# Low-profile high-speed RC servo

**Who needs it and why**
- Builders of model cars, helicopters and small robots, who buy from our catalogue.
- Their chassis are too shallow for a full-height servo, yet they want its force and speed.
- This is a premium product. Performance comes before cost, but cost still counts.
- Volume: 5,000 a year.

**Performance at 8.4 V**
- Stall torque 35 kg cm (3.43 N m).
- 60 degrees in 0.10 s, unloaded.
- Rated torque 1.13 N m, which holds 4.8 kg on a 24 mm arm.
- Travel 90 degrees each way, for pulses of 500 to 2,500 microseconds.
- Play at the output under 1 degree.
- Supply 4.8 to 8.4 V, never more than 8 A.

**What it must fit**
- A chassis opening of 41 × 20.5 mm, with an 8 mm wide slot for the lead at the output end.
- Four mounting holes of 4.5 mm on 48.5 × 10 mm, open toward the ends.
- A chassis floor 18.5 mm below the mounting face.
- Output axis 11 mm from the middle of the opening, toward the lead.
- Standard arms: 25-tooth spline, 5.9 mm across, M3 screw. The spline starts 10 to 11 mm above the mounting face.
- Receiver plug with three contacts at 2.54 mm, supply in the middle.

**Use and care**
- Mass 75 g at most.
- Keeps out dust and splashes. We claim no water rating.
- A jammed arm must not burn it out.
- The owner can open it with a hex key and replace worn parts.

**Our shop**
- We do moulding, sheet-metal work, turning, gear cutting, milling and assembly. Regular suppliers cover castings, springs, electronics, rubber, heat treatment, plating and catalogue parts.

**Design reasoning**

**1. What the targets ask of motor and gears**

- 60 degrees in 0.10 s is 100 rpm at the output. Stall is 3.43 N m, or 3,430 / 24 = 143 N on a 24 mm arm.
- A coreless motor 16 mm across and 13 mm long is the longest that fits (decision 3). Its winding has 195 turns. I estimate 22 mN m at stall, where the controller holds it to 7 A, and 23,100 rpm with the drag of the train.
- At an estimated 78% efficiency, torque needs a ratio of at least 3,430 / (22 × 0.78) = 200. Starting takes an estimated 0.010 s, which leaves 0.090 s for the 60 degrees, or 111 rpm. Speed allows at most 23,100 / 111 = 208. I choose 206:1.
- With 207 turns of thinner wire the motor would run at 21,700 rpm. It would need 0.095 + 0.010 = 0.105 s from rest, 5 ms too long.
- A coreless rotor is light, so it starts quickly. A brushless motor would need a third bridge leg and rotor sensing on a very small board.

**2. Fold the train into 41 mm**

- Three stages lose. A 0.5 module wheel that fits the 20 mm width has about 31 teeth, which gives 2.8:1 on an 11-tooth pinion. The other two stages would need 8.6:1 each. On 9-tooth pinions that is 77 teeth, or 23 mm at module 0.3.
- Four stages fit: 9:47, 12:48, 10:35 and 11:31.
- A straight row of axes would be 8.4 + 9 + 9 + 10.5 = 36.9 mm long, and 53 mm with the motor and output gear at its ends. So gears 1 and 3 share one pin, and gear 2 turns back over the motor.
- Gear 2's axis then lies only 0.6 mm from the motor's. Its pin stands on a hood over the motor pinion, and gear 2 is a cup that covers the hood.

**3. Spend the height**

- The body is 28.1 mm high: 0.9 floor, 0.3 air, 13 motor, 2 deck, 9.2 gear room and 2.7 roof. Thicker gears would shorten the motor, which has no torque to spare.
- A motor lying down would still take 16 mm of height, and would need a right-angle mesh.

**4. Teeth to survive a stall**

- Face widths grow with the torque: 0.9, 1.2, 2.1 and 3.6 mm. Modules go from 0.3 to 0.5.
- The last mesh carries 3,430 / 7.75 = 443 N along the pitch circle, or 488 N along the 25 degree line of action.
- Its contact stress peaks where one pair of teeth first carries all: 0.418 × √(488 × 206,000 × 1.41 / 3.6) = 2,620 MPa, with 1.41 per mm as the combined curvature there. Even case-hardened 16MnCr5 bears only about 2,400 MPa, and that briefly. So the face must grow to about 4.3 mm. The 10:35 mesh reaches 2,530 MPa in the same way, so its face must grow from 2.1 to about 2.4 mm. The height for both is still to be found.
- The first mesh carries only 17 N, but on 0.9 mm of face that makes 1,590 MPa. As-sold 42CrMo4 bears about 1,200 MPa, so the first wheel and the motor pinion must be hardened.
- Pinions are shifted outward by half a module, wheels inward by as much. This strengthens the small pinions and keeps the centre distances.

**5. Hold the shafts**

- Gears 1 and 3 run on a 2 mm pin. The last mesh alone bends it by 488 × 4.55 × 4.25 / 8.8 = 1,070 N mm, or 1,370 MPa. Hence a hardened needle roller, which yields near 2,000 MPa.
- Gear 2 has a 1.5 mm roller. Both pins are pressed in at the foot and slip into bronze bushes in the roof. Picked shims leave 0.1 mm of end play.
- The output turns in two 6×10×2.5 mm ball bearings, 7.8 mm between their centres. The lower one sits inside the gear, which saves its height.
- At rated torque the lower bearing sees at worst 161 × 5.7 / 7.8 + 47 × 6.05 / 7.8 = 154 N. I estimate a static safety of 1.4 there. A full stall puts 467 N on it, and at worst 385 N on the upper one. The catalogue rating is about 220 N, so both seats need stronger bearings, such as bronze bushes.
- The shaft's weakest section is the seal neck, 5.1 mm outside and 3 mm inside. Stall twists it to 3,430 × 2.55 / 58.5 = 150 MPa. With 59 MPa of bending from the arm that equals 266 MPa, against a yield of about 600.

**6. Measure and stop the output itself**

- A potentiometer under the deck reads the output directly. Its slit blade springs into a slot in the gear without play. A geared sensor would add its own backlash to the reading.
- If control fails, a lug on the gear meets ribs in the top case at 96 degrees, 6 beyond the travel. Stall presses them together at about 604 N / 3.4 mm² = 180 MPa, which 6061-T6 bears, as it yields at 276. A hit at full speed adds the rotor's momentum and is to be tested.

**7. A case that carries heat and keeps splashes out**

- At 2.2 A the winding loses 2.2² × 1.07 = 5.2 W. Aluminium takes this to the chassis; a plastic case would hold it in.
- The case is three milled 6061-T6 parts, anodised. Castings would still need every bearing, pin and spigot seat cut, so at 5,000 a year I mill from solid.
- Milling suits the shape if related seats are cut in one clamping. The first mesh has seats on both sides of the deck, so its teeth are thinned more.
- Four M2×22 screws clamp all three parts, with 5.3 mm of thread engaged.
- O-rings close both joints, the screw heads and the shaft. The shaft's ring has 0.5 mm of radial room for its 0.6 mm cord, a 17% squeeze. A rubber grommet grips the lead.

**8. Electronics beside the motor**

- One four-layer board carries controller, regulator and a bridge of four MOSFETs. A shunt under each leg lets the controller hold the current to 7 A.
- The controller works out the winding's temperature and cuts the current by 80% at 125 °C. I estimate 2 s of stall from cold.
- If the firmware hangs, a watchdog resets the controller within 0.1 s, which stops the current to the motor. Until then a stall heats the winding by about 100 / 2 × 0.1 = 5 °C. The controller restarts as if the winding stood at 125 °C.
- Three lead wires, two motor wires and three sensor wires are soldered to the board. Loops in the motor and sensor wires let it lift out and turn over while wired.

**Making**

- Milled: top case, middle case, bottom cover.
- Turned and hobbed: all gears. Wheels are broached to take the turned-down teeth of their pinions, so torque passes through teeth and not friction alone.
- Turned and reamed: three bronze bushes.
- Moulded: grommet. Die-cut: foam pad and insulating film. Etched and surface-mounted: control board.
- Bought: motor, potentiometer, bearings, pins, shims, O-rings, screws, lead and plug.

**Assembly**

1. Press pinions into wheels, the motor pinion on its shaft, the lower bearing into the output gear, and bushes and pins into the case.
2. Fit motor and potentiometer from below. Centre the potentiometer first.
3. Add gear 1, the shims, gear 2, the output gear with its lug toward the lead, then gear 3. Grease each.
4. Slip on the upper bearing, then the shaft seal over a thimble. The bearing's bore would shave a seal fitted before it.
5. Fit the upper case seal and the top case.
6. Thread the grommet, solder the wires, and seat grommet and board.
7. Stick film and pad in the cover, add the lower case seal, close the cover with four screws and their seals, and calibrate.

For service, four hex screws free the top case. The shaft seal and the upper bearing, which overlaps the third wheel, come off next; then the gears lift off their pins. The same screws hold the cover, so it comes loose too.

**Check against the brief**

- Stall 3.43 N m: to be tested. 22 mN m × 206 × 0.78 = 3.53 N m, a margin of only 3%, and the short motor has none of its own. After 1 s of stall the winding is 50 °C warmer and draws 8.4 / 1.35 = 6.2 A, which leaves 3.1 N m. If the buyer needs the full torque for longer, the motor must be stronger.
- 0.10 s per 60 degrees: to be tested. At 23,100 / 206 = 112 rpm it takes 0.089 s while running, and an estimated 0.089 + 0.010 = 0.099 s from rest. That passes by only 1% on estimates. Stalled without a limit, the winding would draw 8.4 / 1.14 = 7.4 A through lead and bridge, so its stall torque within the 7 A limit must be tested too.
- Rated 1.13 N m and 4.8 kg: to be tested. I estimate it continuous on a metal chassis, and only 0.8 N m in free air. There the same mean heat lets it hold 1.13 N m for (0.8 / 1.13)² = 50% of the time, in short spells. The brief sets no duty, so the buyer must say whether that is enough. If not, the motor needs better cooling or less loss.
- Travel: met, 90 degrees each way, with the stops at 96. The pulse range is set in firmware and is to be tested.
- Play under 1 degree: to be tested; estimate 0.8.
- Supply: designed for 4.8 to 8.4 V; the 7 A limit is to be tested.
- Opening: met, 40.5 × 20 mm in 41 × 20.5; the 7 mm grommet clears the 8 mm lead slot.
- Mounting holes and output position: met, 4.5 mm on 48.5 × 10 mm, open toward the ends, and 11 mm from the middle.
- Depth: met, 18.1 mm of 18.5.
- Spline: met, 25 teeth, 5.9 mm, M3, starting 10.6 mm above the mounting face, within 10 to 11.
- Plug: met, three contacts at 2.54 mm, supply in the middle.
- Mass: to be weighed. I estimate 65 to 70 g with the lead.
- Dust and splashes: to be tested. The cover's wall outside its seal is only 0.35 mm at the ends.
- Jammed arm: to be tested. Protection depends on firmware, and a stall overloads three meshes and both bearings until they are changed (decisions 4 and 5). If the firmware hung in a stall, the winding could burn, hence the watchdog (decision 8). It isn't written yet, and its reset and restart are to be tested in a stall.
- Opening with a hex key: met. Replacing worn parts: only partly met. Gears lift out, but new ones may need other shims, so gear spares bring a choice of them. The motor and sensor would have to be unsoldered, so they come ready soldered in a middle case with board and lead, which makes a dear spare. Plugs on their wires would mend that, or the buyer must be asked to take it. It brings a choice of shims too, because its deck and hood set the height of the gears.
- Cost: not costed; to be worked out for 5,000 a year before release.

The firmware with its watchdog is specified but not written, and the spares aren't made up. Both hold up the release, as do the changes to teeth and bearings.

design.py (build123d, millimetres) builds the pieces and their assembly, and ends with product, the parts list, where each made piece names the folder of its shop programs. Its other words: bodies: what moves as one, the first standing still; joins: how the copies of a body hold; joints: a tree, each at 0 in the pose drawn; couples: gears, screws, belts and cables; cables: drawn only; order: each copy with the way it comes from, and how far; show: about six seconds of the product at work; yearly: how many are made in a year; spec: the ratings, loads, sizes and flows of such a product; drives: what moves each axis; tools: tool points with their payload. Part 1 of 2:

FILE: design.py
"""Low-profile high-voltage RC servo: coreless motor, four steel spur stages, 35 kg cm and 0.10 s per 60 degrees on 8.4 V."""
from math import acos, copysign, cos, degrees, hypot, pi, radians, sin, sqrt, tan
from typing import NamedTuple

from build123d import *


# Case, outside. Levels (_Z) count from the underside of the bottom cover; the lead leaves toward +x.
LENGTH, WIDTH = 40.5, 20
LOWER_JOINT_Z, UPPER_JOINT_Z, TOP_Z = 5.2, 18.1, 28.1
LEAD_END_R, MOTOR_END_R, MOTOR_END_BEVEL = 3, 2.5, 1.8
TOP_CHAMFER_H, TOP_CHAMFER_ANGLE, BASE_CHAMFER, EDGE_BREAK = 1.7, 41, 0.9, 0.15
GROOVES, GROOVE_PITCH, GROOVE_W, GROOVE_DEPTH = 4, 2.9, 1.1, 0.3
TAB_SPAN, TAB_T, TAB_R, TAB_BLEND = 53.8, 2.4, 1.3, 0.2
MOUNT_PITCH, MOUNT_D, MOUNT_SLOT = (48.5, 10), 4.5, 2.5  # standard servo mounting pattern
OUTPUT_X, BOSS_D, BOSS_H, BOSS_CHAMFER, SHAFT_HOLE_D = 11, 12, 0.6, 0.3, 6.1
BOSS_Z = TOP_Z + BOSS_H
GROOVE_LEVELS = [(LOWER_JOINT_Z + UPPER_JOINT_Z - GROOVE_W) / 2 + (k - (GROOVES - 1) / 2) * GROOVE_PITCH for k in range(GROOVES)]

# Case screws: M2 socket button heads, plain under the head for their seals
SCREW_PITCH, RECESS_D, RECESS_DEPTH = (35.8, 15.6), 4, 1.4
SCREW_D, SCREW_HEAD_D, SCREW_HEAD_H, SCREW_KEY, SCREW_MOUTH_D = 2, 3.5, 1.3, 1.3, 1.7
SCREW_L, SCREW_PLAIN_L, SCREW_LEAD, SCREW_HOLE_D, SCREW_THREAD_L, SCREW_DRILL_L = 22, 14, 0.4, 2.1, 6, 6.8

# Joints of the case: each has a spigot on the middle case, and a rebate round it for an O-ring
CHAMBER_L, CHAMBER_W, SPIGOT_H, SPIGOT_PLAY, RIM_T = 38.5, 17.4, 0.9, 0.03, 0.8
CORD, REBATE_W, REBATE_DEPTH = 0.5, 0.65, 0.4  # the rings of joints and screws have a groove of this section, and are squeezed by 20%
SCREW_SEAL_SEAT_D = SCREW_D + 2 * REBATE_DEPTH  # the ring grips the shank, and the head bears on metal round it
LEAD_IN, DRILL_POINT = 0.2, 118

# Gear train, 206:1. The pinions' teeth are shortened, which leaves 0.4 module of land on their hardened tips
SHIFT, PINION_ADDENDUM = 0.5, 0.8


class Gear(NamedTuple):
    module: float
    teeth: int
    shift: float
    addendum: float
    angle: float
    thinning: float

    @property
    def pitch_d(self):
        return self.module * self.teeth

    @property
    def tip_d(self):
        return self.pitch_d + 2 * self.module * (self.addendum + self.shift)

    @property
    def root_d(self):
        return self.pitch_d - 2 * self.module * (1.25 - self.shift)


def stage(module, small, large, angle, thinning=0.015):
    return Gear(module, small, SHIFT, PINION_ADDENDUM, angle, thinning), Gear(module, large, -SHIFT, 1, angle, thinning)


def centres(pinion, wheel):
    return (pinion.pitch_d + wheel.pitch_d) / 2


MOTOR_PINION, WHEEL_1 = stage(0.3, 9, 47, angle=20, thinning=0.025)  # more backlash: its two seats are cut from opposite sides
PINION_1, WHEEL_2 = stage(0.3, 12, 48, angle=20)
PINION_2, WHEEL_3 = stage(0.4, 10, 35, angle=25)
PINION_3, OUTPUT_GEAR = stage(0.5, 11, 31, angle=25, thinning=0.01)
CENTRE_X = OUTPUT_X - centres(PINION_3, OUTPUT_GEAR)
REAR_X = CENTRE_X - centres(PINION_2, WHEEL_3)
MOTOR_X = CENTRE_X - centres(MOTOR_PINION, WHEEL_1)
WHEEL_1_W, WHEEL_2_W, WHEEL_3_W, OUTPUT_W = 0.9, 1.2, 2.1, 3.6
GAP, THRUST, END_PLAY, TIP_ROOM = 0.15, 0.2, 0.1, 0.2  # the output and the compound gears float by END_PLAY
SHIM_D, SHIM_T, SHIM_PLAY = 3, 0.2, 0.1  # thrust shims come in steps of 0.05, and are picked to leave END_PLAY
PRESS, LIGHT_PRESS, BEARING_FIT = 0.02, 0.01, 0.01
STUB_RELIEF, STUB_LEAD, SOCKET_MOUTH, BORE_CHAMFER = 0.08, 0.8, 0.1, 0.1  # a stub's lead-in is counted in modules
DECK_Z = 16.2
WHEEL_1_Z = DECK_Z + THRUST
WHEEL_2_Z = WHEEL_1_Z + WHEEL_1_W + THRUST
OUTPUT_Z = UPPER_JOINT_Z + SPIGOT_H + GAP
PINION_3_Z = OUTPUT_Z - GAP
WHEEL_3_Z = OUTPUT_Z + OUTPUT_W + END_PLAY + GAP
TRAIN_TOP_Z = WHEEL_3_Z + WHEEL_3_W
CEILING_Z = TRAIN_TOP_Z + END_PLAY + THRUST
RIB_Z = WHEEL_3_Z
CUP_D, CUP_BORE_D, CUP_ROOF_T, HOOD_D = 9.6, 7.4, 1.4, 6.8  # gear 2 is a cup over the hood that carries its pin
CUP_TOP_Z = WHEEL_3_Z - GAP - END_PLAY
PINION_2_Z = CUP_TOP_Z - CUP_ROOF_T - THRUST
HOOD_Z = PINION_2_Z - SHIM_T
PINION_1_L = PINION_3_Z - SHIM_T - WHEEL_1_Z
PINION_2_L = TRAIN_TOP_Z - PINION_2_Z
PINION_3_L = TRAIN_TOP_Z - PINION_3_Z

# Gear pins: needle rollers, never thicker or longer than their size. Each is pressed in at its foot and slips into a bush at its top
CENTRE_PIN_D, CENTRE_PIN_L, REAR_PIN_D, REAR_PIN_L = 2, 12.8, 1.5, 8.8
PINION_PLAY, BUSH_PLAY = 0.03, 0.02  # a pinion's bore is too small to grind, and moves about 0.002 in the quench
REAR_SEAT_D = REAR_PIN_D - PRESS
BUSH_SEAT_D, REAR_BUSH_SEAT_D, DECK_BUSH_L, UPPER_BUSH_L = 4, 3.5, 1.8, 2.3
DECK_BUSH_Z, UPPER_BUSH_Z = WHEEL_1_Z - DECK_BUSH_L, CEILING_Z - THRUST
REAR_PIN_Z = DECK_BUSH_Z + CENTRE_PIN_L - REAR_PIN_L
DECK_BUSH = (BUSH_SEAT_D + PRESS, CENTRE_PIN_D - LIGHT_PRESS, DECK_BUSH_L)  # outside, bore, length
PIN_BUSH = (BUSH_SEAT_D + PRESS, CENTRE_PIN_D + BUSH_PLAY, UPPER_BUSH_L)
REAR_BUSH = (REAR_BUSH_SEAT_D + PRESS, REAR_PIN_D + BUSH_PLAY, UPPER_BUSH_L)

# Output shaft: 25T servo spline, 5.9 across, with right-angled grooves; tapped M3
SPLINE_TEETH, SPLINE_D, SPLINE_ROOT_D, SPLINE_ROOT_W, SPLINE_CHAMFER, SPLINE_TIP_Z = 25, 5.9, 5.3, 0.05, 0.5, 32.7
ARM_SCREW_D, ARM_SCREW_LEAD, ARM_SCREW_SINK_D = 3, 0.5, 3.6
ARM_THREAD_L, ARM_DRILL_L = 5.5, 7
BEARING_BORE, BEARING_D, BEARING_W, INNER_RING_D, OUTER_RING_BORE = 6, 10, 2.5, 7, 8.8  # MR106, the largest that the boss takes
JOURNAL_D, BEARING_SEAT_D = BEARING_BORE - BEARING_FIT, BEARING_D - BEARING_FIT
UPPER_SEAT_D = BEARING_D + BEARING_FIT  # H7: the top case slips over its bearing, which goes on the shaft ahead of the seal
UNDERCUT_W, UNDERCUT_DEPTH = 0.4, 0.1  # the grinding wheel runs out at the foot of the journal and of the seat
HUB_D, HUB_Z, COLLAR_D, POST_D = 12.4, 17.6, 6.4, 6.8
BEARING_ENTRY_D, RING_RELIEF = 10.1, 0.1
POST_Z = HUB_Z + BEARING_W - RING_RELIEF
COLLAR_Z = TRAIN_TOP_Z + END_PLAY + RING_RELIEF  # wheel 3 at its highest clears the upper bearing at its lowest
UPPER_BEARING_Z = COLLAR_Z + END_PLAY
LIP_Z = UPPER_BEARING_Z + BEARING_W + RING_RELIEF
SHAFT_SEAL, NECK_D, NECK_L = (5, 0.6), 5.1, 0.7  # the spline runs out into a neck, where an O-ring lies against the case's lip
LIP_LEAD_L, LIP_LEAD_ANGLE, LIP_EDGE_R = 0.3, 20, 0.1  # lead-in to ISO 3601-2: its mouth is wider than the ring, its end short of the ring's crown
SPLINE_Z = BOSS_Z
NECK_Z = SPLINE_Z - NECK_L
TRAVEL, OVERTRAVEL = 90, 6  # each way, for pulses of 0.5 to 2.5 ms; the stops lie so much further on
LUG_R, LUG_W, LUG_BLEND, LUG_ROOM_R = 6.7, 3, 2.1, 1.6  # the stop lug is one piece with the gear, and meets a rib flat on
LUG_TOP_Z = UPPER_BUSH_Z - THRUST

# Coreless motor: 24,400 rpm free, 1.07 ohms, 25.5 mN m and 7.9 A stalled, as long as the low case allows
MOTOR_D, MOTOR_CAN_L, MOTOR_CAP_D, MOTOR_CAP_L, MOTOR_PILOT_D, MOTOR_PILOT_H = 16, 12, 8, 1, 4, 1
MOTOR_Z, MOTOR_BORE_D, MOTOR_SHAFT_D, MOTOR_SCREW_PITCH, MOTOR_SEAT_Z = 14.2, 16.1, 1.5, 11, 15.5
CAN_WALL, FRONT_WALL, REAR_WALL = 1.2, 2.2, 0.5  # the can returns the magnet's flux, and its front wall is tapped through
WINDING_T, WINDING_BASE_T, AIR_GAP = 1.2, 0.5, 0.15  # a skew winding of 195 turns
MOTOR_TAG, MOTOR_TAG_AT = (1.4, 0.3, 0.9), (-5.6, 1.4)
MOTOR_PINION_Z, MOTOR_PINION_L, PINION_ROOM_Z = 15.6, 2, 18
MOTOR_PINION_BORE_D = MOTOR_SHAFT_D - LIGHT_PRESS
SMALL_SCREW_D, SMALL_SCREW_L, SMALL_SCREW_LEAD, SMALL_HEAD_D, SMALL_KEY = 1.6, 3, 0.35, 3, 1.5  # ISO 4762
SMALL_HOLE_D, SMALL_SINK_D, PILOT_PLAY = 1.8, 3.5, 0.03

# Potentiometer. Its shaft ends in a slit blade, which springs into a slot in the output gear and has no play there
POT_Z, POT_SIZE, POT_H, POT_PLATE_T, POT_EAR_W, POT_SCREW_PITCH = 12.2, 9, 5, 0.6, 3, 12.4
POT_BUSH_D, POT_BUSH_L, POT_SHAFT_D = 4, 7, 3
POT_SLOT_W, POT_SLOT_L, POT_SLOT_DEPTH, POT_SLOT_LEAD_IN = 2, 4.4, 1.8, 0.3
BLADE_SPRING, BLADE_SLIT = 0.08, (0.6, 4.5)
POT_TAG, POT_TAG_PITCH, POT_TAG_Z = (1.6, 0.9, 0.3), 2.8, 9.5
POT_SLOT_Z = HUB_Z + BEARING_W + THRUST

# Bay for the electronics. The board sits on two pegs against the end of the middle case's spigot, its copper 0.5 or more from the metal
BAY_X, BAY_R = (1.1, 17.6), 2.1
FLOOR_T, LEDGE_W, MOTOR_WELL_D = 0.9, 0.7, 16.4
BOARD_T, BOARD_X, BOARD_R, BOARD_INSET, BOARD_PLAY = 0.8, -2.2, 0.6, 0.3, 0.1
BOARD_TOP_Z = LOWER_JOINT_Z - SPIGOT_H
BOARD_Z = BOARD_TOP_Z - BOARD_T
LEDGE_Z = BOARD_Z - BOARD_PLAY
PEG_D, PEG_L, PEG_LEAD_IN, PEGS = 1.5, 1.3, 0.3, [(-0.3, 6.6 * k) for k in (-1, 1)]
PEG_HOLE_D = PEG_D + BOARD_PLAY
LEAD_PADS, LEAD_LAND = [(10.4, 2 * k) for k in (-1, 0, 1)], (2.6, 1.6)  # ground, supply, pulse; a plated hole anchors each land
MOTOR_PADS = [(2.9, k) for k in (-1, 1)]
POT_PADS = [(4.4, POT_TAG_PITCH * k) for k in (-1, 0, 1)]
LEAD_HOLE_D, MOTOR_HOLE_D = 1, 0.95
PAD, PAD_R, PAD_X = (4.4, 8, 2), 1, 6.6
FILM, FILM_R, FILM_HOLE_D = (36, 15, 0.2), 7.4, 9  # under the board and the motor's wires, with a hole for the motor's cap
SENSOR_WIRE_D, LOOP_X, LOOP_LANES = 0.5, 12, (-6.9, -6.1, 6.5)
MOTOR_WIRE_D, MOTOR_LOOP_R = 0.8, 6

# Grommet and lead
LEAD_Z, WIRE_D, WIRE_WEB = 6.4, 1.3, 0.6
FLANGE, FLANGE_T, FLANGE_EDGE_R, GROMMET_R = (7, 4), 1.5, 0.3, 0.4
BOOT_ROOT, BOOT_TIP, BOOT_L = (6.2, 3.3), (5.4, 3.1), 4
NOTCH_W, NOTCH_SQUEEZE, INNER_FLANGE_T = 5.6, 0.4, 1  # the notch squeezes the grommet, which seals and grips the lead
NOTCH_H = 2 * (LEAD_Z - LOWER_JOINT_Z)
PLUG, PLUG_PITCH, PLUG_KEY = (14, 7.9, 2.7), 2.54, 0.8  # JR servo plug
LEAD_DROOP_X, PLUG_X = 33, 47

UP = (Align.CENTER, Align.CENTER, Align.MIN)
DOWN = (Align.CENTER, Align.CENTER, Align.MAX)
RIGHT = (Align.MIN, Align.CENTER)


def level(z):
    return Plane.XY.offset(z)


def polar(r, angle):
    return r * cos(radians(angle)), r * sin(radians(angle))


def four(pitch):
    """The corners of a hole pattern, in turn."""
    return [(i * pitch[0] / 2, j * pitch[1] / 2) for i, j in ((-1, -1), (-1, 1), (1, 1), (1, -1))]


CORNERS = four(SCREW_PITCH)
RECESSES = list(zip(CORNERS, four([pitch + 2 * RECESS_D for pitch in SCREW_PITCH])))  # each runs out through its corner


def point_depth(d):
    """Height of the cone that a twist drill leaves."""
    return d / 2 / tan(radians(DRILL_POINT / 2))


def rim_at(part, z, radius):
    """The round edges of that radius at that height."""
    return [e for e in part.edges().filter_by(GeomType.CIRCLE) if abs(e.center().Z - z) < 1e-4 and abs(e.radius - radius) < 1e-4]


# Outlines

def case_outline(inset=0.0):
    """Plan of the middle case and the cover: round at the lead's end, bevelled at the motor's."""
    with BuildSketch() as plan:
        Rectangle(LENGTH - 2 * inset, WIDTH - 2 * inset)
        chamfer(plan.vertices().group_by(Axis.X)[0], MOTOR_END_BEVEL - inset * (2 - sqrt(2)))
        fillet(plan.vertices().group_by(Axis.X)[-1], LEAD_END_R - inset)
    return plan.sketch


def tab_outline():
    with BuildSketch() as plan:
        RectangleRounded(TAB_SPAN, WIDTH, TAB_R)
    return plan.sketch


def slotted_tab_outline():
    with BuildSketch() as plan:
        add(tab_outline())
        with GridLocations(*MOUNT_PITCH, 2, 2):
            Circle(MOUNT_D / 2, mode=Mode.SUBTRACT)
        with GridLocations(TAB_SPAN, MOUNT_PITCH[1], 2, 2):
            Rectangle(TAB_SPAN - MOUNT_PITCH[0], MOUNT_SLOT, mode=Mode.SUBTRACT)
    return plan.sketch


def top_outline(grow=0.0):
    with BuildSketch() as plan:
        Rectangle(LENGTH + 2 * grow, WIDTH + 2 * grow)
        fillet(plan.vertices().group_by(Axis.X)[0], MOTOR_END_R + grow)
        fillet(plan.vertices().group_by(Axis.X)[-1], LEAD_END_R + grow)
    return plan.sketch


def chamber_outline(grow=0.0):
    with BuildSketch() as plan:
        SlotOverall(CHAMBER_L + 2 * grow, CHAMBER_W + 2 * grow)
    return plan.sketch


def bay_outline():
    with BuildSketch() as plan:
        add(chamber_outline(-RIM_T))
        with Locations((BAY_X[0], 0)):
            Rectangle(BAY_X[1] - BAY_X[0], WIDTH, align=RIGHT, mode=Mode.INTERSECT)
        fillet(plan.vertices().group_by(Axis.X)[0] + plan.vertices().group_by(Axis.X)[-1], BAY_R)
    return plan.sketch


def board_outline():
    """It follows the chamber, and reaches round the motor with an ear for each peg."""
    with BuildSketch() as plan:
        add(chamber_outline(-BOARD_INSET))
        with Locations((BOARD_X, 0)):
            Rectangle(LENGTH, WIDTH, align=RIGHT, mode=Mode.INTERSECT)
        with Locations((MOTOR_X, 0)):
            Circle(MOTOR_D / 2 + BOARD_INSET, mode=Mode.SUBTRACT)
        fillet(plan.vertices().group_by(Axis.X)[0], BOARD_R)
    return plan.sketch


def well_outline():
    """The cover's deepest pocket: room for the motor and for the parts under the board."""
    with BuildSketch() as plan:
        add(chamber_outline(-LEDGE_W))
        with Locations((MOTOR_X, 0)):
            Circle(MOTOR_WELL_D / 2)
    return plan.sketch


def beside_wheel_1(x, d):
    """A boss on the deck, cut back so that wheel 1 drops past it."""
    with BuildSketch() as plan:
        with Locations((x, 0)):
            Circle(d / 2)
        with Locations((CENTRE_X, 0)):
            Circle(WHEEL_1.tip_d / 2 + TIP_ROOM, mode=Mode.SUBTRACT)
    return plan.sketch


def hood_outline():
    """The hood over the motor pinion."""
    return beside_wheel_1(REAR_X, HOOD_D)


def post_outline():
    """The shoulder under the lower bearing."""
    return beside_wheel_1(OUTPUT_X, POST_D)


def wheel_room_outline():
    """The top case's deeper pocket, for wheel 3 and pinion 2."""
    with BuildSketch() as plan:
        add(chamber_outline())
        with Locations((CENTRE_X, 0)):
            Rectangle(LENGTH, WIDTH, align=RIGHT, mode=Mode.SUBTRACT)
        fillet(plan.vertices().group_by(Axis.X)[-1], BAY_R)
        with Locations((CENTRE_X, 0)):
            Circle(WHEEL_3.tip_d / 2 + TIP_ROOM)
    return plan.sketch


def lug_room_outline():
    """The top case's pocket for the stop lug: it ends at two faces, which lie where the lug's flanks do at the stops."""
    stop = TRAVEL + OVERTRAVEL
    with BuildSketch() as plan:
        add(chamber_outline())
        with Locations((OUTPUT_X - LUG_W / 2 / sin(radians(stop)), 0)):
            Polygon((0, 0), polar(WIDTH, stop), (-LENGTH, WIDTH), (-LENGTH, -WIDTH), polar(WIDTH, -stop), align=None, mode=Mode.SUBTRACT)
        fillet(plan.vertices().group_by(Axis.X)[0], LUG_ROOM_R)
    return plan.sketch


def lip_section():
    """The top case's lip round the shaft seal, in radius and level: a lead-in with rounded edges, then the land that the ring runs on."""
    bore_r, relief_r = SHAFT_HOLE_D / 2, OUTER_RING_BORE / 2
    mouth, end = (bore_r + LIP_LEAD_L * tan(radians(LIP_LEAD_ANGLE)), LIP_Z), (bore_r, LIP_Z + LIP_LEAD_L)
    with BuildSketch() as section:
        Polygon(end, mouth, (relief_r, LIP_Z), (relief_r, BOSS_Z), (bore_r, BOSS_Z), align=None)
        fillet(section.vertices().sort_by_distance(mouth)[:2], LIP_EDGE_R)
    return section.sketch


def lug_outline():
    """The output's collar with the stop lug, which points toward the lead at neutral."""
    with BuildSketch() as plan:
        Rectangle(LUG_R + LUG_W, LUG_W, align=RIGHT)
        Circle(LUG_R, mode=Mode.INTERSECT)
        Circle(COLLAR_D / 2)
        fillet(plan.vertices().filter_by_position(Axis.X, 0, COLLAR_D / 2), LUG_BLEND)
    return plan.sketch


def spline_outline(root_d=SPLINE_ROOT_D):
    depth, half = (SPLINE_D - root_d) / 2, SPLINE_ROOT_W / 2
    with BuildSketch() as plan:
        Circle(SPLINE_D / 2)
        with PolarLocations(root_d / 2, SPLINE_TEETH, 180 / SPLINE_TEETH):
            Polygon((0, -half), (depth, -half - depth), (depth, half + depth), (0, half), align=None, mode=Mode.SUBTRACT)
    return plan.sketch


def lead_outline():
    """The flat lead: three wires and the webs between them."""
    with BuildSketch() as plan:
        Rectangle(2 * WIRE_D, WIRE_WEB)
        with GridLocations(WIRE_D, 0, 3, 1):
            Circle(WIRE_D / 2)
    return plan.sketch


def gear_outline(gear, tip_d=None, root_d=None):
    """Involute teeth, one of them centred on +x."""
    angle, pitch_r = radians(gear.angle), gear.pitch_d / 2
    base_r, tip_r, root_r = pitch_r * cos(angle), (tip_d or gear.tip_d) / 2, (root_d or gear.root_d) / 2
    thickness = gear.module * (pi / 2 + 2 * gear.shift * tan(angle)) - gear.thinning
    roll = max(pitch_r * sin(angle) - gear.module * (1 - gear.shift) / sin(angle), 0)
    form_r = max(hypot(base_r, roll), root_r)

    def half_tooth(r):
        slant = acos(min(base_r / r, 1))
        return degrees(thickness / gear.pitch_d + tan(angle) - angle - tan(slant) + slant)

    step = 360 / gear.teeth
    flank = [(r, half_tooth(r)) for r in (form_r + (tip_r - form_r) * f for f in (0, 0.15, 0.4, 0.7, 1))]
    foot = flank[0][1] + degrees((form_r - root_r) * tan(angle) / root_r)
    with BuildSketch() as plan:
        with BuildLine():
            for middle in (k * step for k in range(gear.teeth)):
                for side in (-1, 1):
                    Spline(*[polar(r, middle + side * half) for r, half in flank])
                    if form_r > root_r:
                        Line(polar(root_r, middle + side * foot), polar(form_r, middle + side * flank[0][1]))
                CenterArc((0, 0), tip_r, middle - flank[-1][1], 2 * flank[-1][1])
                CenterArc((0, 0), root_r, middle + foot, step - 2 * foot)
        make_face()
    return plan.sketch


def socket_outline(pinion):
    """The broached hole in a wheel: tight on the flanks of its pinion's stub teeth, clear of their roots."""
    return gear_outline(pinion._replace(thinning=pinion.thinning + PRESS), pinion.pitch_d - PRESS, pinion.root_d + 2 * STUB_RELIEF)


# Case

def make_top_case():
    tab_top = UPPER_JOINT_Z + TAB_T
    with BuildPart() as case:
        with BuildSketch(level(UPPER_JOINT_Z + EDGE_BREAK)):
            add(top_outline())
        extrude(amount=TOP_Z - UPPER_JOINT_Z - EDGE_BREAK)
        chamfer(case.edges().group_by(Axis.Z)[-1], TOP_CHAMFER_H * tan(radians(TOP_CHAMFER_ANGLE)), TOP_CHAMFER_H, reference=case.faces().sort_by(Axis.Z)[-1])
        with Locations((OUTPUT_X, 0, TOP_Z)):
            Cylinder(BOSS_D / 2, BOSS_H, align=UP)
        chamfer(case.edges().group_by(Axis.Z)[-1], BOSS_CHAMFER)

        # The body blends into the tabs, and the blend runs out on the flat sides; the tabs' edges are broken
        with BuildSketch(level(tab_top)):
            add(top_outline(2 * TAB_BLEND))
        extrude(amount=EDGE_BREAK - TAB_T)
        fillet(case.faces().filter_by(Plane.XY).filter_by_position(Axis.Z, tab_top - GAP, tab_top + GAP)[0].inner_wires()[0].edges(), TAB_BLEND)
        with BuildSketch():
            add(top_outline(TAB_BLEND))
            Rectangle(TAB_SPAN, WIDTH, mode=Mode.INTERSECT)
        extrude(amount=BOSS_Z, mode=Mode.INTERSECT)
        with BuildPart() as tabs:
            with BuildSketch(level(UPPER_JOINT_Z)):
                add(slotted_tab_outline())
            extrude(amount=TAB_T)
            chamfer(tabs.edges().group_by(Axis.Z)[0] + tabs.edges().group_by(Axis.Z)[-1], EDGE_BREAK)

        # Seal rebate and gear chamber; two ribs stay between the rooms of wheel 3 and of the stop lug
        for outline, top in ((chamber_outline(REBATE_W), UPPER_JOINT_Z + REBATE_DEPTH), (chamber_outline(), RIB_Z),
                             (wheel_room_outline(), CEILING_Z), (lug_room_outline(), CEILING_Z)):
            with BuildSketch(level(UPPER_JOINT_Z)):
                add(outline)
            extrude(amount=top - UPPER_JOINT_Z, mode=Mode.SUBTRACT)

        # Seat of the bearing, lip for the shaft seal, and seats of the bushes
        with Locations((OUTPUT_X, 0, UPPER_JOINT_Z)):
            for d, top in ((BEARING_ENTRY_D, CEILING_Z), (UPPER_SEAT_D, UPPER_BEARING_Z + BEARING_W), (OUTER_RING_BORE, BOSS_Z)):
                Cylinder(d / 2, top - UPPER_JOINT_Z, align=UP, mode=Mode.SUBTRACT)
        with BuildSketch(Plane.XZ), Locations((OUTPUT_X, 0)):
            add(lip_section())
        revolve(axis=Axis((OUTPUT_X, 0, 0), (0, 0, 1)))
        for x, d in ((CENTRE_X, BUSH_SEAT_D), (REAR_X, REAR_BUSH_SEAT_D)):
            with Locations((x, 0, UPPER_BUSH_Z)):
                Cylinder(d / 2, UPPER_BUSH_L, align=UP, mode=Mode.SUBTRACT)
            chamfer(rim_at(case, CEILING_Z, d / 2), EDGE_BREAK)
        with Locations((OUTPUT_X, 0, RIB_Z)):
            Cone(BEARING_ENTRY_D / 2 + LEAD_IN, BEARING_ENTRY_D / 2, LEAD_IN, align=UP, mode=Mode.SUBTRACT)

        # M2 threads for the case screws
        core_r = (SCREW_D - SCREW_LEAD) / 2
        with Locations((0, 0, UPPER_JOINT_Z)), GridLocations(*SCREW_PITCH, 2, 2):
            Cylinder(SCREW_D / 2, SCREW_THREAD_L, align=UP, mode=Mode.SUBTRACT)
            Cylinder(core_r, SCREW_DRILL_L, align=UP, mode=Mode.SUBTRACT)
            with Locations((0, 0, SCREW_DRILL_L)):
                Cone(core_r, 0, point_depth(2 * core_r), align=UP, mode=Mode.SUBTRACT)
    return case.part


def make_middle_case():
    bottom, top = LOWER_JOINT_Z - SPIGOT_H, UPPER_JOINT_Z + SPIGOT_H
    with BuildPart() as case:
        with BuildSketch(level(bottom)):
            add(chamber_outline(-SPIGOT_PLAY))
        extrude(amount=top - bottom)
        chamfer(case.edges().group_by(Axis.Z)[0] + case.edges().group_by(Axis.Z)[-1], LEAD_IN)
        with BuildSketch(level(LOWER_JOINT_Z)):
            add(case_outline())
        extrude(amount=UPPER_JOINT_Z - LOWER_JOINT_Z)
        with BuildSketch(*map(level, GROOVE_LEVELS)):
            Rectangle(2 * LENGTH, 2 * WIDTH)
            add(case_outline(GROOVE_DEPTH), mode=Mode.SUBTRACT)
        extrude(amount=GROOVE_W, mode=Mode.SUBTRACT)

        # Gear deck, with the post for the lower bearing and the hood for the rear pin
        with BuildSketch(level(DECK_Z)):
            add(chamber_outline(-RIM_T))
        extrude(amount=top - DECK_Z, mode=Mode.SUBTRACT)
        with BuildSketch(level(DECK_Z)):
            add(hood_outline())
        extrude(amount=HOOD_Z - DECK_Z)
        with BuildSketch(level(DECK_Z)):
            add(post_outline())
        extrude(amount=HUB_Z - DECK_Z)
        with Locations((OUTPUT_X, 0, HUB_Z)):
            Cylinder(JOURNAL_D / 2, POST_Z - HUB_Z, align=UP)
        with Locations((CENTRE_X, 0, DECK_BUSH_Z)):
            Cylinder(BUSH_SEAT_D / 2, DECK_BUSH_L, align=UP, mode=Mode.SUBTRACT)
        chamfer(rim_at(case, POST_Z, JOURNAL_D / 2), LEAD_IN)
        chamfer(rim_at(case, DECK_Z, BUSH_SEAT_D / 2), EDGE_BREAK)
        with Locations((REAR_X, 0, REAR_PIN_Z)):
            Cylinder(REAR_SEAT_D / 2, HOOD_Z - REAR_PIN_Z, align=UP, mode=Mode.SUBTRACT)
        chamfer(rim_at(case, HOOD_Z, REAR_SEAT_D / 2), EDGE_BREAK)

        # Motor bore; the pilot's bore runs on under the hood and opens toward wheel 1
        with Locations((MOTOR_X, 0, bottom)):
            Cylinder(MOTOR_BORE_D / 2, MOTOR_Z - bottom, align=UP, mode=Mode.SUBTRACT)
            Cylinder(MOTOR_PILOT_D / 2, PINION_ROOM_Z - bottom, align=UP, mode=Mode.SUBTRACT)
        with Locations((MOTOR_X, 0, DECK_Z)), GridLocations(0, MOTOR_SCREW_PITCH, 1, 2):
            CounterBoreHole(SMALL_HOLE_D / 2, SMALL_SINK_D / 2, DECK_Z - MOTOR_SEAT_Z, DECK_Z - bottom)

        # Electronics bay, pegs for the board, the potentiometer's bore and threads, and the grommet's notch
        with BuildSketch(level(bottom)):
            add(bay_outline())
        extrude(amount=POT_Z - bottom, mode=Mode.SUBTRACT)
        with Locations((0, 0, bottom)), Locations(*PEGS):
            Cylinder(PEG_D / 2, PEG_L, align=DOWN)
        chamfer(case.edges().group_by(Axis.Z)[0], PEG_LEAD_IN)
        with Locations((OUTPUT_X, 0, POT_Z)):
            Cylinder(POT_BUSH_D / 2, POST_Z - POT_Z, align=UP, mode=Mode.SUBTRACT)
            with GridLocations(0, POT_SCREW_PITCH, 1, 2):
                Cylinder(SMALL_SCREW_D / 2, DECK_Z - POT_Z, align=UP, mode=Mode.SUBTRACT)
        with Locations((LENGTH / 2, 0, bottom)):
            Box(LENGTH / 2 - OUTPUT_X, NOTCH_W, SPIGOT_H + NOTCH_H, align=(Align.MAX, Align.CENTER, Align.MIN), mode=Mode.SUBTRACT)
        with Locations((0, 0, LOWER_JOINT_Z)), GridLocations(*SCREW_PITCH, 2, 2):
            Cylinder(SCREW_HOLE_D / 2, UPPER_JOINT_Z - LOWER_JOINT_Z, align=UP, mode=Mode.SUBTRACT)
    return case.part


def make_bottom_cover():
    with BuildPart() as cover:
        with BuildSketch():
            add(case_outline())
        extrude(amount=LOWER_JOINT_Z)
        chamfer(cover.edges().group_by(Axis.Z)[0], BASE_CHAMFER)
        with BuildSketch():
            for middle, mouth in RECESSES:
                SlotArc(Edge.make_line(middle, mouth), RECESS_D)
        extrude(amount=RECESS_DEPTH, dir=(0, 0, 1), mode=Mode.SUBTRACT)
        with GridLocations(*SCREW_PITCH, 2, 2):
            for d, depth in ((SCREW_SEAL_SEAT_D, RECESS_DEPTH + REBATE_W), (SCREW_HOLE_D, LOWER_JOINT_Z)):
                Cylinder(d / 2, depth, align=UP, mode=Mode.SUBTRACT)

        # Seal rebate, seat of the spigot down to the ledge under the board, and well
        for outline, floor in ((chamber_outline(REBATE_W), LOWER_JOINT_Z - REBATE_DEPTH), (chamber_outline(), LEDGE_Z), (well_outline(), FLOOR_T)):
            with BuildSketch(level(floor)):
                add(outline)
            extrude(amount=LOWER_JOINT_Z - floor, mode=Mode.SUBTRACT)
    return cover.part


def make_grommet():
    """Its origin lies on the lead's axis, in the case's end face."""
    inner = BAY_X[1] - LENGTH / 2
    with BuildPart() as grommet:
        for start, thickness in ((0, FLANGE_T), (inner - INNER_FLANGE_T, INNER_FLANGE_T)):
            with BuildSketch(Plane.YZ.offset(start)):
                RectangleRounded(*FLANGE, GROMMET_R)
            extrude(amount=thickness)
        fillet(grommet.edges().group_by(Axis.X)[-1] + grommet.edges().filter_by_position(Axis.X, -GAP, GAP), FLANGE_EDGE_R)
        for x, size in ((FLANGE_T, BOOT_ROOT), (FLANGE_T + BOOT_L, BOOT_TIP)):
            with BuildSketch(Plane.YZ.offset(x)):
                RectangleRounded(*size, GROMMET_R)
        loft()
        fillet(grommet.edges().group_by(Axis.X)[-1], GROMMET_R / 2)
        with Locations((0, 0, -NOTCH_H / 2)):
            Box(-inner, NOTCH_W + NOTCH_SQUEEZE, NOTCH_H + NOTCH_SQUEEZE, align=(Align.MAX, Align.CENTER, Align.MIN))

        # A heel closes the notch in the spigot, behind the case seal
        with BuildSketch(level(-NOTCH_H / 2)):
            Rectangle(-inner, NOTCH_W + NOTCH_SQUEEZE, align=(Align.MAX, Align.CENTER))
            with Locations((-LENGTH / 2, 0)):
                add(chamber_outline(-SPIGOT_PLAY), mode=Mode.INTERSECT)
        extrude(amount=-SPIGOT_H)
        with BuildSketch(Plane.YZ):
            add(lead_outline())
        extrude(amount=LENGTH / 2, both=True, mode=Mode.SUBTRACT)
    return grommet.part


# Gear train

def make_output_gear():
    """Gear, stop lug, shaft and spline in one piece; z = 0 is the underside of its hub."""
    teeth, lug, collar, neck, spline, tip = (z - HUB_Z for z in (OUTPUT_Z, LUG_TOP_Z, COLLAR_Z, NECK_Z, SPLINE_Z, SPLINE_TIP_Z))
    core_r = (ARM_SCREW_D - ARM_SCREW_LEAD) / 2
    with BuildPart() as gear:
        with BuildSketch(level(spline)):
            add(spline_outline())
        extrude(amount=tip - spline)
        with BuildSketch(Plane.XZ):
            Polygon((SPLINE_D / 2 - SPLINE_CHAMFER, tip), (SPLINE_D / 2 + SPLINE_CHAMFER, tip - 2 * SPLINE_CHAMFER), (SPLINE_D, tip), align=None)
        revolve(axis=Axis.Z, mode=Mode.SUBTRACT)
        for d, foot, top in ((HUB_D, 0, teeth), (COLLAR_D, teeth, collar), (JOURNAL_D - 2 * UNDERCUT_DEPTH, collar, collar + UNDERCUT_W),
                             (JOURNAL_D, collar + UNDERCUT_W, neck), (NECK_D, neck, spline)):
            with Locations((0, 0, foot)):
                Cylinder(d / 2, top - foot, align=UP)
        chamfer(rim_at(gear, neck, JOURNAL_D / 2), BORE_CHAMFER)
        for outline, top in ((gear_outline(OUTPUT_GEAR), teeth + OUTPUT_W), (lug_outline(), lug)):
            with BuildSketch(level(teeth)):
                add(outline)
            extrude(amount=top - teeth)

        with Locations((0, 0, tip)):
            CounterSinkHole(ARM_SCREW_D / 2, ARM_SCREW_SINK_D / 2, ARM_THREAD_L, 90)
            Cylinder(core_r, ARM_DRILL_L, align=DOWN, mode=Mode.SUBTRACT)
        with Locations((0, 0, tip - ARM_DRILL_L)):
            Cone(0, core_r, point_depth(2 * core_r), align=DOWN, mode=Mode.SUBTRACT)

        # Seat of the lower bearing, and slot for the potentiometer's blade
        Cylinder(BEARING_SEAT_D / 2, BEARING_W, align=UP, mode=Mode.SUBTRACT)
        Cylinder(OUTER_RING_BORE / 2, POT_SLOT_Z - HUB_Z, align=UP, mode=Mode.SUBTRACT)
        with Locations((0, 0, BEARING_W)):
            Cylinder(BEARING_SEAT_D / 2 + UNDERCUT_DEPTH, UNDERCUT_W, align=DOWN, mode=Mode.SUBTRACT)
        chamfer(rim_at(gear, 0, BEARING_SEAT_D / 2) + rim_at(gear, 0, HUB_D / 2), LEAD_IN)
        with BuildSketch(level(POT_SLOT_Z - HUB_Z)):
            SlotOverall(POT_SLOT_L, POT_SLOT_W)
        extrude(amount=POT_SLOT_DEPTH, mode=Mode.SUBTRACT)
        chamfer(gear.edges(Select.LAST).group_by(Axis.Z)[0], POT_SLOT_LEAD_IN)
    return gear.part


def stub_pinion(gear, length, stub_l, pin_d):
    """A pinion that runs on a pin; from z = 0 to stub_l its teeth are turned down to the pitch circle and led in, to take its wheel."""
    stub_r, lead, bore_r = gear.pitch_d / 2, STUB_LEAD * gear.module, (pin_d + PINION_PLAY) / 2
    with BuildPart() as pinion:
        with BuildSketch():
            add(gear_outline(gear))
        extrude(amount=length)
        with BuildSketch(Plane.XZ):
            Polygon((stub_r - lead, 0), (gear.tip_d, 0), (gear.tip_d, stub_l), (stub_r, stub_l), (stub_r, lead), align=None)
        revolve(axis=Axis.Z, mode=Mode.SUBTRACT)
        Hole(bore_r)
        chamfer(rim_at(pinion, 0, bore_r) + rim_at(pinion, length, bore_r), BORE_CHAMFER)
    return pinion.part


def flat_wheel(gear, width, pinion):
    """Its pinion enters at z = 0, where the socket is countersunk."""
    mouth_r = (pinion.pitch_d + SOCKET_MOUTH) / 2
    with BuildPart() as wheel:
        with BuildSketch():
            add(gear_outline(gear))
            add(socket_outline(pinion), mode=Mode.SUBTRACT)
        extrude(amount=width)
        Cone(mouth_r, 0, mouth_r, align=UP, mode=Mode.SUBTRACT)
    return wheel.part


def make_pinion_1():
    return stub_pinion(PINION_1, PINION_1_L, WHEEL_1_W, CENTRE_PIN_D)


def make_pinion_2():
    return stub_pinion(PINION_2, PINION_2_L, CUP_TOP_Z - PINION_2_Z, REAR_PIN_D)


def make_pinion_3():
    return stub_pinion(PINION_3, PINION_3_L, WHEEL_3_W, CENTRE_PIN_D)


def make_wheel_1():
    return flat_wheel(WHEEL_1, WHEEL_1_W, PINION_1)


def make_wheel_2():
    height, mouth_r = CUP_TOP_Z - WHEEL_2_Z, (PINION_2.pitch_d + SOCKET_MOUTH) / 2
    with BuildPart() as wheel:
        with BuildSketch():
            add(gear_outline(WHEEL_2))
        extrude(amount=WHEEL_2_W)
        Cylinder(CUP_D / 2, height, align=UP)
        chamfer(wheel.edges().group_by(Axis.Z)[-1], LEAD_IN)
        Cylinder(CUP_BORE_D / 2, height - CUP_ROOF_T, align=UP, mode=Mode.SUBTRACT)
        with BuildSketch():
            add(socket_outline(PINION_2))
        extrude(amount=height, mode=Mode.SUBTRACT)
        with Locations((0, 0, height)):
            Cone(0, mouth_r, mouth_r, align=DOWN, mode=Mode.SUBTRACT)
    return wheel.part


def make_wheel_3():
    return flat_wheel(WHEEL_3, WHEEL_3_W, PINION_3)


def make_motor_pinion():
    with BuildPart() as pinion:
        with BuildSketch():
            add(gear_outline(MOTOR_PINION))
        extrude(amount=MOTOR_PINION_L)
        Hole(MOTOR_PINION_BORE_D / 2)
        chamfer(rim_at(pinion, 0, MOTOR_PINION_BORE_D / 2), BORE_CHAMFER)
    return pinion.part


def bush(outside, bore, length):
    with BuildPart() as sleeve:
        Cylinder(outside / 2, length, align=UP)
        Hole(bore / 2)
        chamfer(sleeve.edges().filter_by(GeomType.CIRCLE), EDGE_BREAK)
    return sleeve.part


def make_deck_bush():
    return bush(*DECK_BUSH)


def make_pin_bush():
    return bush(*PIN_BUSH)


def make_rear_bush():
    return bush(*REAR_BUSH)


# Electrics

def make_board():
    with BuildPart() as board:
        with BuildSketch():
            add(board_outline())
            for places, d in ((PEGS, PEG_HOLE_D), (LEAD_PADS, LEAD_HOLE_D), (MOTOR_PADS, MOTOR_HOLE_D)):
                with Locations(*places):
                    Circle(d / 2, mode=Mode.SUBTRACT)
        extrude(amount=BOARD_T)
    return board.part


def make_foam_pad():
    """Stuck in the cover; two of the bridge's transistors squeeze it by 30%, and it keeps the board against the middle case."""
    with BuildPart() as pad:
        with BuildSketch():
            RectangleRounded(*PAD[:2], PAD_R)
        extrude(amount=PAD[2])
    return pad.part


def make_film():
    with BuildPart() as film:
        with BuildSketch():
            RectangleRounded(*FILM[:2], FILM_R)
            with Locations((MOTOR_X, 0)):
                Circle(FILM_HOLE_D / 2, mode=Mode.SUBTRACT)
        extrude(amount=FILM[2])
    return film.part


# Bought parts

def make_motor():
    """The steel can, with the magnet fixed to its front wall."""
    room_r, room_l = MOTOR_D / 2 - CAN_WALL, MOTOR_CAN_L - FRONT_WALL - REAR_WALL
    with BuildPart() as motor:
        Cylinder(MOTOR_D / 2, MOTOR_CAN_L, align=DOWN)
        chamfer(motor.edges().filter_by(GeomType.CIRCLE), 2 * LEAD_IN)
        Cylinder((MOTOR_PILOT_D - PILOT_PLAY) / 2, MOTOR_PILOT_H, align=UP)
        with Locations((0, 0, -FRONT_WALL)):
            Cylinder(room_r, room_l, align=DOWN, mode=Mode.SUBTRACT)
            Cylinder(room_r - WINDING_T - 2 * AIR_GAP, room_l - WINDING_BASE_T - 2 * AIR_GAP, align=DOWN)
        with Locations((0, 0, -MOTOR_CAN_L)):
            Cylinder(MOTOR_CAP_D / 2, MOTOR_CAP_L, align=DOWN)
            with Locations((MOTOR_TAG_AT[0], 0)), GridLocations(0, 2 * MOTOR_TAG_AT[1], 1, 2):
                Box(*MOTOR_TAG, align=DOWN)
        Hole((MOTOR_SHAFT_D + PILOT_PLAY) / 2)
        with GridLocations(0, MOTOR_SCREW_PITCH, 1, 2):
            Cylinder(SMALL_SCREW_D / 2, FRONT_WALL, align=DOWN, mode=Mode.SUBTRACT)
    return motor.part

def make_motor_rotor():
    """The shaft, bare at both ends, with the cup of wire that turns round the magnet."""
    cup_r, cup_z = MOTOR_D / 2 - CAN_WALL - AIR_GAP, REAR_WALL + AIR_GAP - MOTOR_CAN_L
    with BuildPart() as rotor:
        with BuildSketch(level(cup_z)):
            Circle(cup_r)
        extrude(amount=-cup_z - FRONT_WALL - AIR_GAP)
        with Locations((0, 0, cup_z + WINDING_BASE_T)):
            Cylinder(cup_r - WINDING_T, MOTOR_CAN_L, align=UP, mode=Mode.SUBTRACT)
        with BuildSketch(level(-MOTOR_CAN_L - MOTOR_CAP_L)):
            Circle(MOTOR_SHAFT_D / 2)
        extrude(amount=MOTOR_CAN_L + MOTOR_CAP_L + MOTOR_PINION_Z + MOTOR_PINION_L - MOTOR_Z)
        chamfer(rotor.edges().group_by(Axis.Z)[-1], EDGE_BREAK)
    return rotor.part


def make_potentiometer():
    with BuildPart() as pot:
        Box(POT_SIZE, POT_SIZE, POT_H, align=DOWN)
        fillet(pot.edges().filter_by(Axis.Z), 1)
        with BuildSketch():
            SlotCenterToCenter(POT_SCREW_PITCH, POT_EAR_W, rotation=90)
            with GridLocations(0, POT_SCREW_PITCH, 1, 2):
                Circle(SMALL_HOLE_D / 2, mode=Mode.SUBTRACT)
        extrude(amount=-POT_PLATE_T)
        Cylinder((POT_BUSH_D - PILOT_PLAY) / 2, POT_BUSH_L, align=UP)
        chamfer(pot.edges().group_by(Axis.Z)[-1], LEAD_IN)
        with Locations((-POT_SIZE / 2, 0, POT_TAG_Z - POT_Z)), GridLocations(0, POT_TAG_PITCH, 1, 3):
            Box(*POT_TAG, align=(Align.MAX, Align.CENTER, Align.CENTER))
        Cylinder((POT_SHAFT_D + PILOT_PLAY) / 2, POT_BUSH_L, align=UP, mode=Mode.SUBTRACT)
    return pot.part


def make_potentiometer_shaft():
    length = POT_SLOT_Z + POT_SLOT_DEPTH - THRUST - POT_Z
    with BuildPart() as shaft:
        Cylinder(POT_SHAFT_D / 2, length, align=UP)
        with Locations((0, 0, length)), GridLocations(0, POT_SLOT_W + BLADE_SPRING + POT_SHAFT_D, 1, 2):
            Box(POT_SHAFT_D, POT_SHAFT_D, POT_SLOT_DEPTH, align=DOWN, mode=Mode.SUBTRACT)
        chamfer(shaft.edges().group_by(Axis.Z)[-1], POT_SLOT_LEAD_IN)
        with Locations((0, 0, length)):
            Box(2 * POT_SHAFT_D, *BLADE_SLIT, align=DOWN, mode=Mode.SUBTRACT)
    return shaft.part


def bearing_ring(bore, outside):
    with BuildPart() as ring:
        Cylinder(outside / 2, BEARING_W, align=UP)
        Hole(bore / 2)
        chamfer(ring.edges().filter_by(GeomType.CIRCLE), RING_RELIEF)
    return ring.part


def make_inner_ring():
    return bearing_ring(BEARING_BORE, INNER_RING_D)


def make_outer_ring():
    """With the balls and their cage, which stand back from the faces."""
    with BuildPart() as ring:
        add(bearing_ring(OUTER_RING_BORE, BEARING_D))
        with BuildSketch(level(THRUST)):
            Circle(OUTER_RING_BORE / 2)
            Circle(INNER_RING_D / 2 + PILOT_PLAY, mode=Mode.SUBTRACT)
        extrude(amount=BEARING_W - 2 * THRUST)
    return ring.part


def dowel(d, length):
    with BuildPart() as pin:
        Cylinder(d / 2, length, align=UP)
        chamfer(pin.edges().filter_by(GeomType.CIRCLE), d / 10)
    return pin.part


def shim(pin_d):
    with BuildPart() as washer:
        Cylinder(SHIM_D / 2, SHIM_T, align=UP)
        Hole((pin_d + SHIM_PLAY) / 2)
    return washer.part


def o_ring(bore, cord):
    with BuildPart() as ring:
        Torus((bore + cord) / 2, cord / 2)
    return ring.part


def make_case_seal():
    """An O-ring as it lies, stretched round a spigot."""
    middle = CORD / 2 - SPIGOT_PLAY
    with BuildPart() as seal:
        with BuildSketch(Plane.YZ), Locations((CHAMBER_W / 2 + middle, 0)):
            Circle(CORD / 2)
        sweep(path=chamber_outline(middle).wire())
    return seal.part


def make_case_screw():
    with BuildPart() as screw:
        with BuildSketch(Plane.XZ):
            with BuildLine():
                rim, crown = (SCREW_HEAD_D / 2, SCREW_HEAD_H / 4), (SCREW_D / 2, SCREW_HEAD_H)
                Polyline(crown, (0, SCREW_HEAD_H), (0, -SCREW_L), (SCREW_D / 2 - LEAD_IN, -SCREW_L), (SCREW_D / 2, LEAD_IN - SCREW_L),
                         (SCREW_D / 2, 0), (SCREW_HEAD_D / 2, 0), rim)
                RadiusArc(crown, rim, SCREW_HEAD_D / 2)
            make_face()
        revolve(axis=Axis.Z)
        with BuildSketch(level(SCREW_HEAD_H)):
            RegularPolygon(SCREW_KEY / 2, 6, major_radius=False)
        extrude(amount=-0.75 * SCREW_HEAD_H, mode=Mode.SUBTRACT)
        with Locations((0, 0, SCREW_HEAD_H)):
            Cone(0, SCREW_MOUTH_D / 2, SCREW_MOUTH_D / 2, align=DOWN, mode=Mode.SUBTRACT)
    return screw.part


def make_small_screw():
    with BuildPart() as screw:
        Cylinder(SMALL_SCREW_D / 2, SMALL_SCREW_L, align=DOWN)
        Cylinder(SMALL_HEAD_D / 2, SMALL_SCREW_D, align=UP)
        chamfer(screw.edges().group_by(Axis.Z)[0] + screw.edges().group_by(Axis.Z)[-1], EDGE_BREAK)
        with BuildSketch(level(SMALL_SCREW_D)):
            RegularPolygon(SMALL_KEY / 2, 6, major_radius=False)
        extrude(amount=-SMALL_SCREW_D / 2, mode=Mode.SUBTRACT)
    return screw.part


def make_plug():
    """The wires enter at x = 0; two bevels key it in the receiver."""
    with BuildPart() as plug:
        Box(*PLUG, align=(Align.MIN, Align.CENTER, Align.MIN))
        chamfer(plug.edges().filter_by(Axis.X).group_by(Axis.Z)[-1], PLUG_KEY)
        for x, size, depth in ((0, WIRE_D + LEAD_IN, PLUG[0] / 4), (PLUG[0], PLUG_KEY, -PLUG[0] / 2)):
            with BuildSketch(Plane.YZ.offset(x)), Locations((0, PLUG[2] / 2)), GridLocations(PLUG_PITCH, 0, 3, 1):
                Rectangle(size, size)
            extrude(amount=depth, mode=Mode.SUBTRACT)
    return plug.part


# Places

def meshed(turn, wheel, pinion, toward):
    """The angle of a pinion that lies in the direction toward from its wheel."""
    return toward + 180 + (180 - (turn - toward) * wheel.teeth) / pinion.teeth


GEAR_3_TURN = meshed(0, OUTPUT_GEAR, PINION_3, 180)
GEAR_2_TURN = meshed(GEAR_3_TURN, WHEEL_3, PINION_2, 180)
GEAR_1_TURN = meshed(GEAR_2_TURN, WHEEL_2, PINION_1, 0)
MOTOR_TURN = meshed(GEAR_1_TURN, WHEEL_1, MOTOR_PINION, 180)
FLIP = Rot(180, 0, 0)

if __name__ == "__main__":
    inner_ring, outer_ring = make_inner_ring(), make_outer_ring()
    case_seal, screw_seal, case_screw, small_screw = make_case_seal(), o_ring(SCREW_D, CORD), make_case_screw(), make_small_screw()
    assembly = Compound(children=[
        Location() * make_middle_case(),  # Middle case-1
        Location() * make_top_case(),  # Top case-1
        Location() * make_bottom_cover(),  # Bottom cover-1
        Pos(LENGTH / 2, 0, LEAD_Z) * make_grommet(),  # Grommet-1
        Pos(OUTPUT_X, 0, HUB_Z) * make_output_gear(),  # Output gear-1
        *[Pos(OUTPUT_X, 0, z) * inner_ring for z in (HUB_Z, UPPER_BEARING_Z)],  # Bearing inner ring
        *[Pos(OUTPUT_X, 0, z) * outer_ring for z in (HUB_Z, UPPER_BEARING_Z)],  # Bearing outer ring
        Pos(CENTRE_X, 0, TRAIN_TOP_Z) * Rot(0, 0, GEAR_3_TURN) * FLIP * make_pinion_3(),  # Third pinion-1
        Pos(CENTRE_X, 0, WHEEL_3_Z) * Rot(0, 0, GEAR_3_TURN) * make_wheel_3(),  # Third wheel-1
        Pos(REAR_X, 0, PINION_2_Z) * Rot(0, 0, GEAR_2_TURN) * make_pinion_2(),  # Second pinion-1
        Pos(REAR_X, 0, WHEEL_2_Z) * Rot(0, 0, GEAR_2_TURN) * make_wheel_2(),  # Second wheel-1
        Pos(CENTRE_X, 0, WHEEL_1_Z) * Rot(0, 0, GEAR_1_TURN) * make_pinion_1(),  # First pinion-1
        Pos(CENTRE_X, 0, WHEEL_1_Z + WHEEL_1_W) * Rot(0, 0, GEAR_1_TURN) * FLIP * make_wheel_1(),  # First wheel-1
        Pos(MOTOR_X, 0, MOTOR_PINION_Z) * Rot(0, 0, MOTOR_TURN) * make_motor_pinion(),  # Motor pinion-1
        Pos(CENTRE_X, 0, DECK_BUSH_Z) * dowel(CENTRE_PIN_D, CENTRE_PIN_L),  # Centre pin-1
        Pos(REAR_X, 0, REAR_PIN_Z) * dowel(REAR_PIN_D, REAR_PIN_L),  # Rear pin-1
        Pos(CENTRE_X, 0, DECK_BUSH_Z) * make_deck_bush(),  # Deck bush-1
        Pos(CENTRE_X, 0, UPPER_BUSH_Z) * make_pin_bush(),  # Pin bush-1
        Pos(REAR_X, 0, UPPER_BUSH_Z) * make_rear_bush(),  # Rear bush-1
        Pos(CENTRE_X, 0, PINION_3_Z - SHIM_T) * shim(CENTRE_PIN_D),  # Centre shim-1
        Pos(REAR_X, 0, HOOD_Z) * shim(REAR_PIN_D),  # Rear shim-1
        Pos(MOTOR_X, 0, MOTOR_Z) * make_motor(),  # Motor-1
        Pos(MOTOR_X, 0, MOTOR_Z) * make_motor_rotor(),  # Motor rotor-1
        *[Pos(MOTOR_X, k * MOTOR_SCREW_PITCH / 2, MOTOR_SEAT_Z) * small_screw for k in (-1, 1)],  # Motor screw
        Pos(OUTPUT_X, 0, POT_Z) * make_potentiometer(),  # Potentiometer-1
        Pos(OUTPUT_X, 0, POT_Z) * make_potentiometer_shaft(),  # Potentiometer shaft-1
        *[Pos(OUTPUT_X, k * POT_SCREW_PITCH / 2, POT_Z - POT_PLATE_T) * FLIP * small_screw for k in (-1, 1)],  # Sensor screw
        Pos(0, 0, BOARD_Z) * make_board(),  # Control board-1
        Pos(PAD_X, 0, FLOOR_T + FILM[2]) * make_foam_pad(),  # Foam pad-1
        Pos(0, 0, FLOOR_T) * make_film(),  # Insulating film-1
        *[Pos(0, 0, z) * case_seal for z in (LOWER_JOINT_Z - REBATE_DEPTH / 2, UPPER_JOINT_Z + REBATE_DEPTH / 2)],  # Case seal
        Pos(OUTPUT_X, 0, NECK_Z + NECK_L / 2) * o_ring(*SHAFT_SEAL),  # Shaft seal-1
        *[Pos(x, y, RECESS_DEPTH + REBATE_W / 2) * screw_seal for x, y in CORNERS],  # Screw seal
        *[Pos(x, y, RECESS_DEPTH) * FLIP * case_screw for x, y in CORNERS],  # Case screw
        Pos(PLUG_X, 0, 0) * make_plug(),  # Plug-1
    ])


def lead_wire(k, colour):
    """It lies flat on its land, and rises in one long S to the grommet; k counts across the ribbon."""
    y = k * WIRE_D
    return {"d": WIRE_D, "finish": colour, "through": [
        ["case", [*LEAD_PADS[k + 1], BOARD_TOP_Z + WIRE_D / 2], [1, 0, 0]],
        ["case", [BAY_X[1] - INNER_FLANGE_T, y, LEAD_Z], [1, 0, 0]],
        ["case", [LENGTH / 2 + FLANGE_T + BOOT_L, y, LEAD_Z], [1, 0, 0]],
        ["case", [LEAD_DROOP_X, y, LEAD_Z], [1, 0, 0]],
        ["case", [PLUG_X, k * PLUG_PITCH, PLUG[2] / 2], [1, 0, 0]]]}


def motor_wire(pad, colour):
    """From the motor's far side round its cap: 21 mm, on which the board is lifted out and turned over."""
    side, z = copysign(1, pad[1]), MOTOR_Z - MOTOR_CAN_L - MOTOR_WIRE_D / 2 - END_PLAY
    return {"d": MOTOR_WIRE_D, "finish": colour, "through": [
        ["case", [MOTOR_X + MOTOR_TAG_AT[0], side * (MOTOR_TAG_AT[1] + MOTOR_TAG[1] / 2), z], [0, side, 0]],
        ["case", [MOTOR_X, side * MOTOR_LOOP_R, z], [1, 0, 0]],
        ["case", [MOTOR_X + MOTOR_D / 2, side * MOTOR_LOOP_R / 2, z], [3, -2 * side, 0]],
        ["case", [*pad, BOARD_Z], [1, -side, 3]]]}


def sensor_wire(pad, lane, colour):
    """A loop beside the potentiometer lets the board be lifted out and turned over while it is still wired."""
    side, tag_x, bend = copysign(1, lane), OUTPUT_X - POT_SIZE / 2 - POT_TAG[0], 3 * SENSOR_WIRE_D
    high, low = POT_TAG_Z - (0 if pad[1] else SENSOR_WIRE_D + POT_TAG[2]), BOARD_TOP_Z + bend
    return {"d": SENSOR_WIRE_D, "finish": colour, "through": [
        ["case", [tag_x, pad[1], POT_TAG_Z], [-1, side, 0]],
        ["case", [tag_x - bend / 2, pad[1] + side * bend, high], [0, side, 0]],
        ["case", [tag_x + bend, lane, high], [1, 0, 0]],
        ["case", [LOOP_X, lane, high], [1, 0, 0]],
        ["case", [LOOP_X + bend, lane, (high + low) / 2], [0, 0, -1]],
        ["case", [LOOP_X, lane, low], [-1, 0, 0]],
        ["case", [tag_x + bend, lane, low], [-1, 0, 0]],
        ["case", [*pad, BOARD_TOP_Z], [0, -side, -1]]]}


def hinge(name, body, x, **more):
    return {"name": name, "type": "hinge", "on": "case", "moves": body, "at": [x, 0, OUTPUT_Z], "axis": [0, 0, 1], **more}


def mesh(follows, drive, pinion, wheel, between):
    return {"follows": follows, "drive": drive, "ratio": -wheel.teeth / pinion.teeth, "between": between}


def put(*copies, side=1, travel=20):
    return {"put": list(copies), "from": [0, 0, side], "travel": travel}


def each(name, count):
    return [f"{name}-{k + 1}" for k in range(count)]


ALUMINIUM, GEAR_STEEL, TOUGH_STEEL, BRONZE = "aluminium 6061-T6", "case-hardening steel 16MnCr5", "alloy steel 42CrMo4", "phosphor bronze"
MOTOR = "coreless DC motor 16 x 13, 8.4 V, 24400 rpm, 25.5 mNm and 7.9 A at stall, N48SH magnet"
POTENTIOMETER = "servo potentiometer 9 mm, 5 kOhm linear, 220 degrees, slit blade shaft"
BEARING = "ball bearing MR106 6x10x2.5"
STALL_TORQUE, ARM_L = 3.43, 24

product = {
    "name": "Low-profile high-voltage RC servo, 35 kg cm",
    "yearly": 5000,
    "pieces": {
        "Top case": {"folder": "top_case", "material": ALUMINIUM, "finish": "#1d1d20 anodised aluminium"},
        "Middle case": {"folder": "middle_case", "material": ALUMINIUM, "finish": "#d3261f anodised aluminium"},
        "Bottom cover": {"folder": "bottom_cover", "material": ALUMINIUM, "finish": "#1d1d20 anodised aluminium"},
        "Grommet": {"folder": "grommet", "material": "rubber NBR", "finish": "black rubber"},
        "Output gear": {"folder": "output_gear", "material": GEAR_STEEL, "finish": "steel"},
        "Third pinion": {"folder": "third_pinion", "material": GEAR_STEEL, "finish": "steel"},
        "Third wheel": {"folder": "third_wheel", "material": GEAR_STEEL, "finish": "steel"},
        "Second pinion": {"folder": "second_pinion", "material": GEAR_STEEL, "finish": "steel"},
        "Second wheel": {"folder": "second_wheel", "material": GEAR_STEEL, "finish": "steel"},
        "First pinion": {"folder": "first_pinion", "material": GEAR_STEEL, "finish": "steel"},
        "First wheel": {"folder": "first_wheel", "material": TOUGH_STEEL, "finish": "steel"},
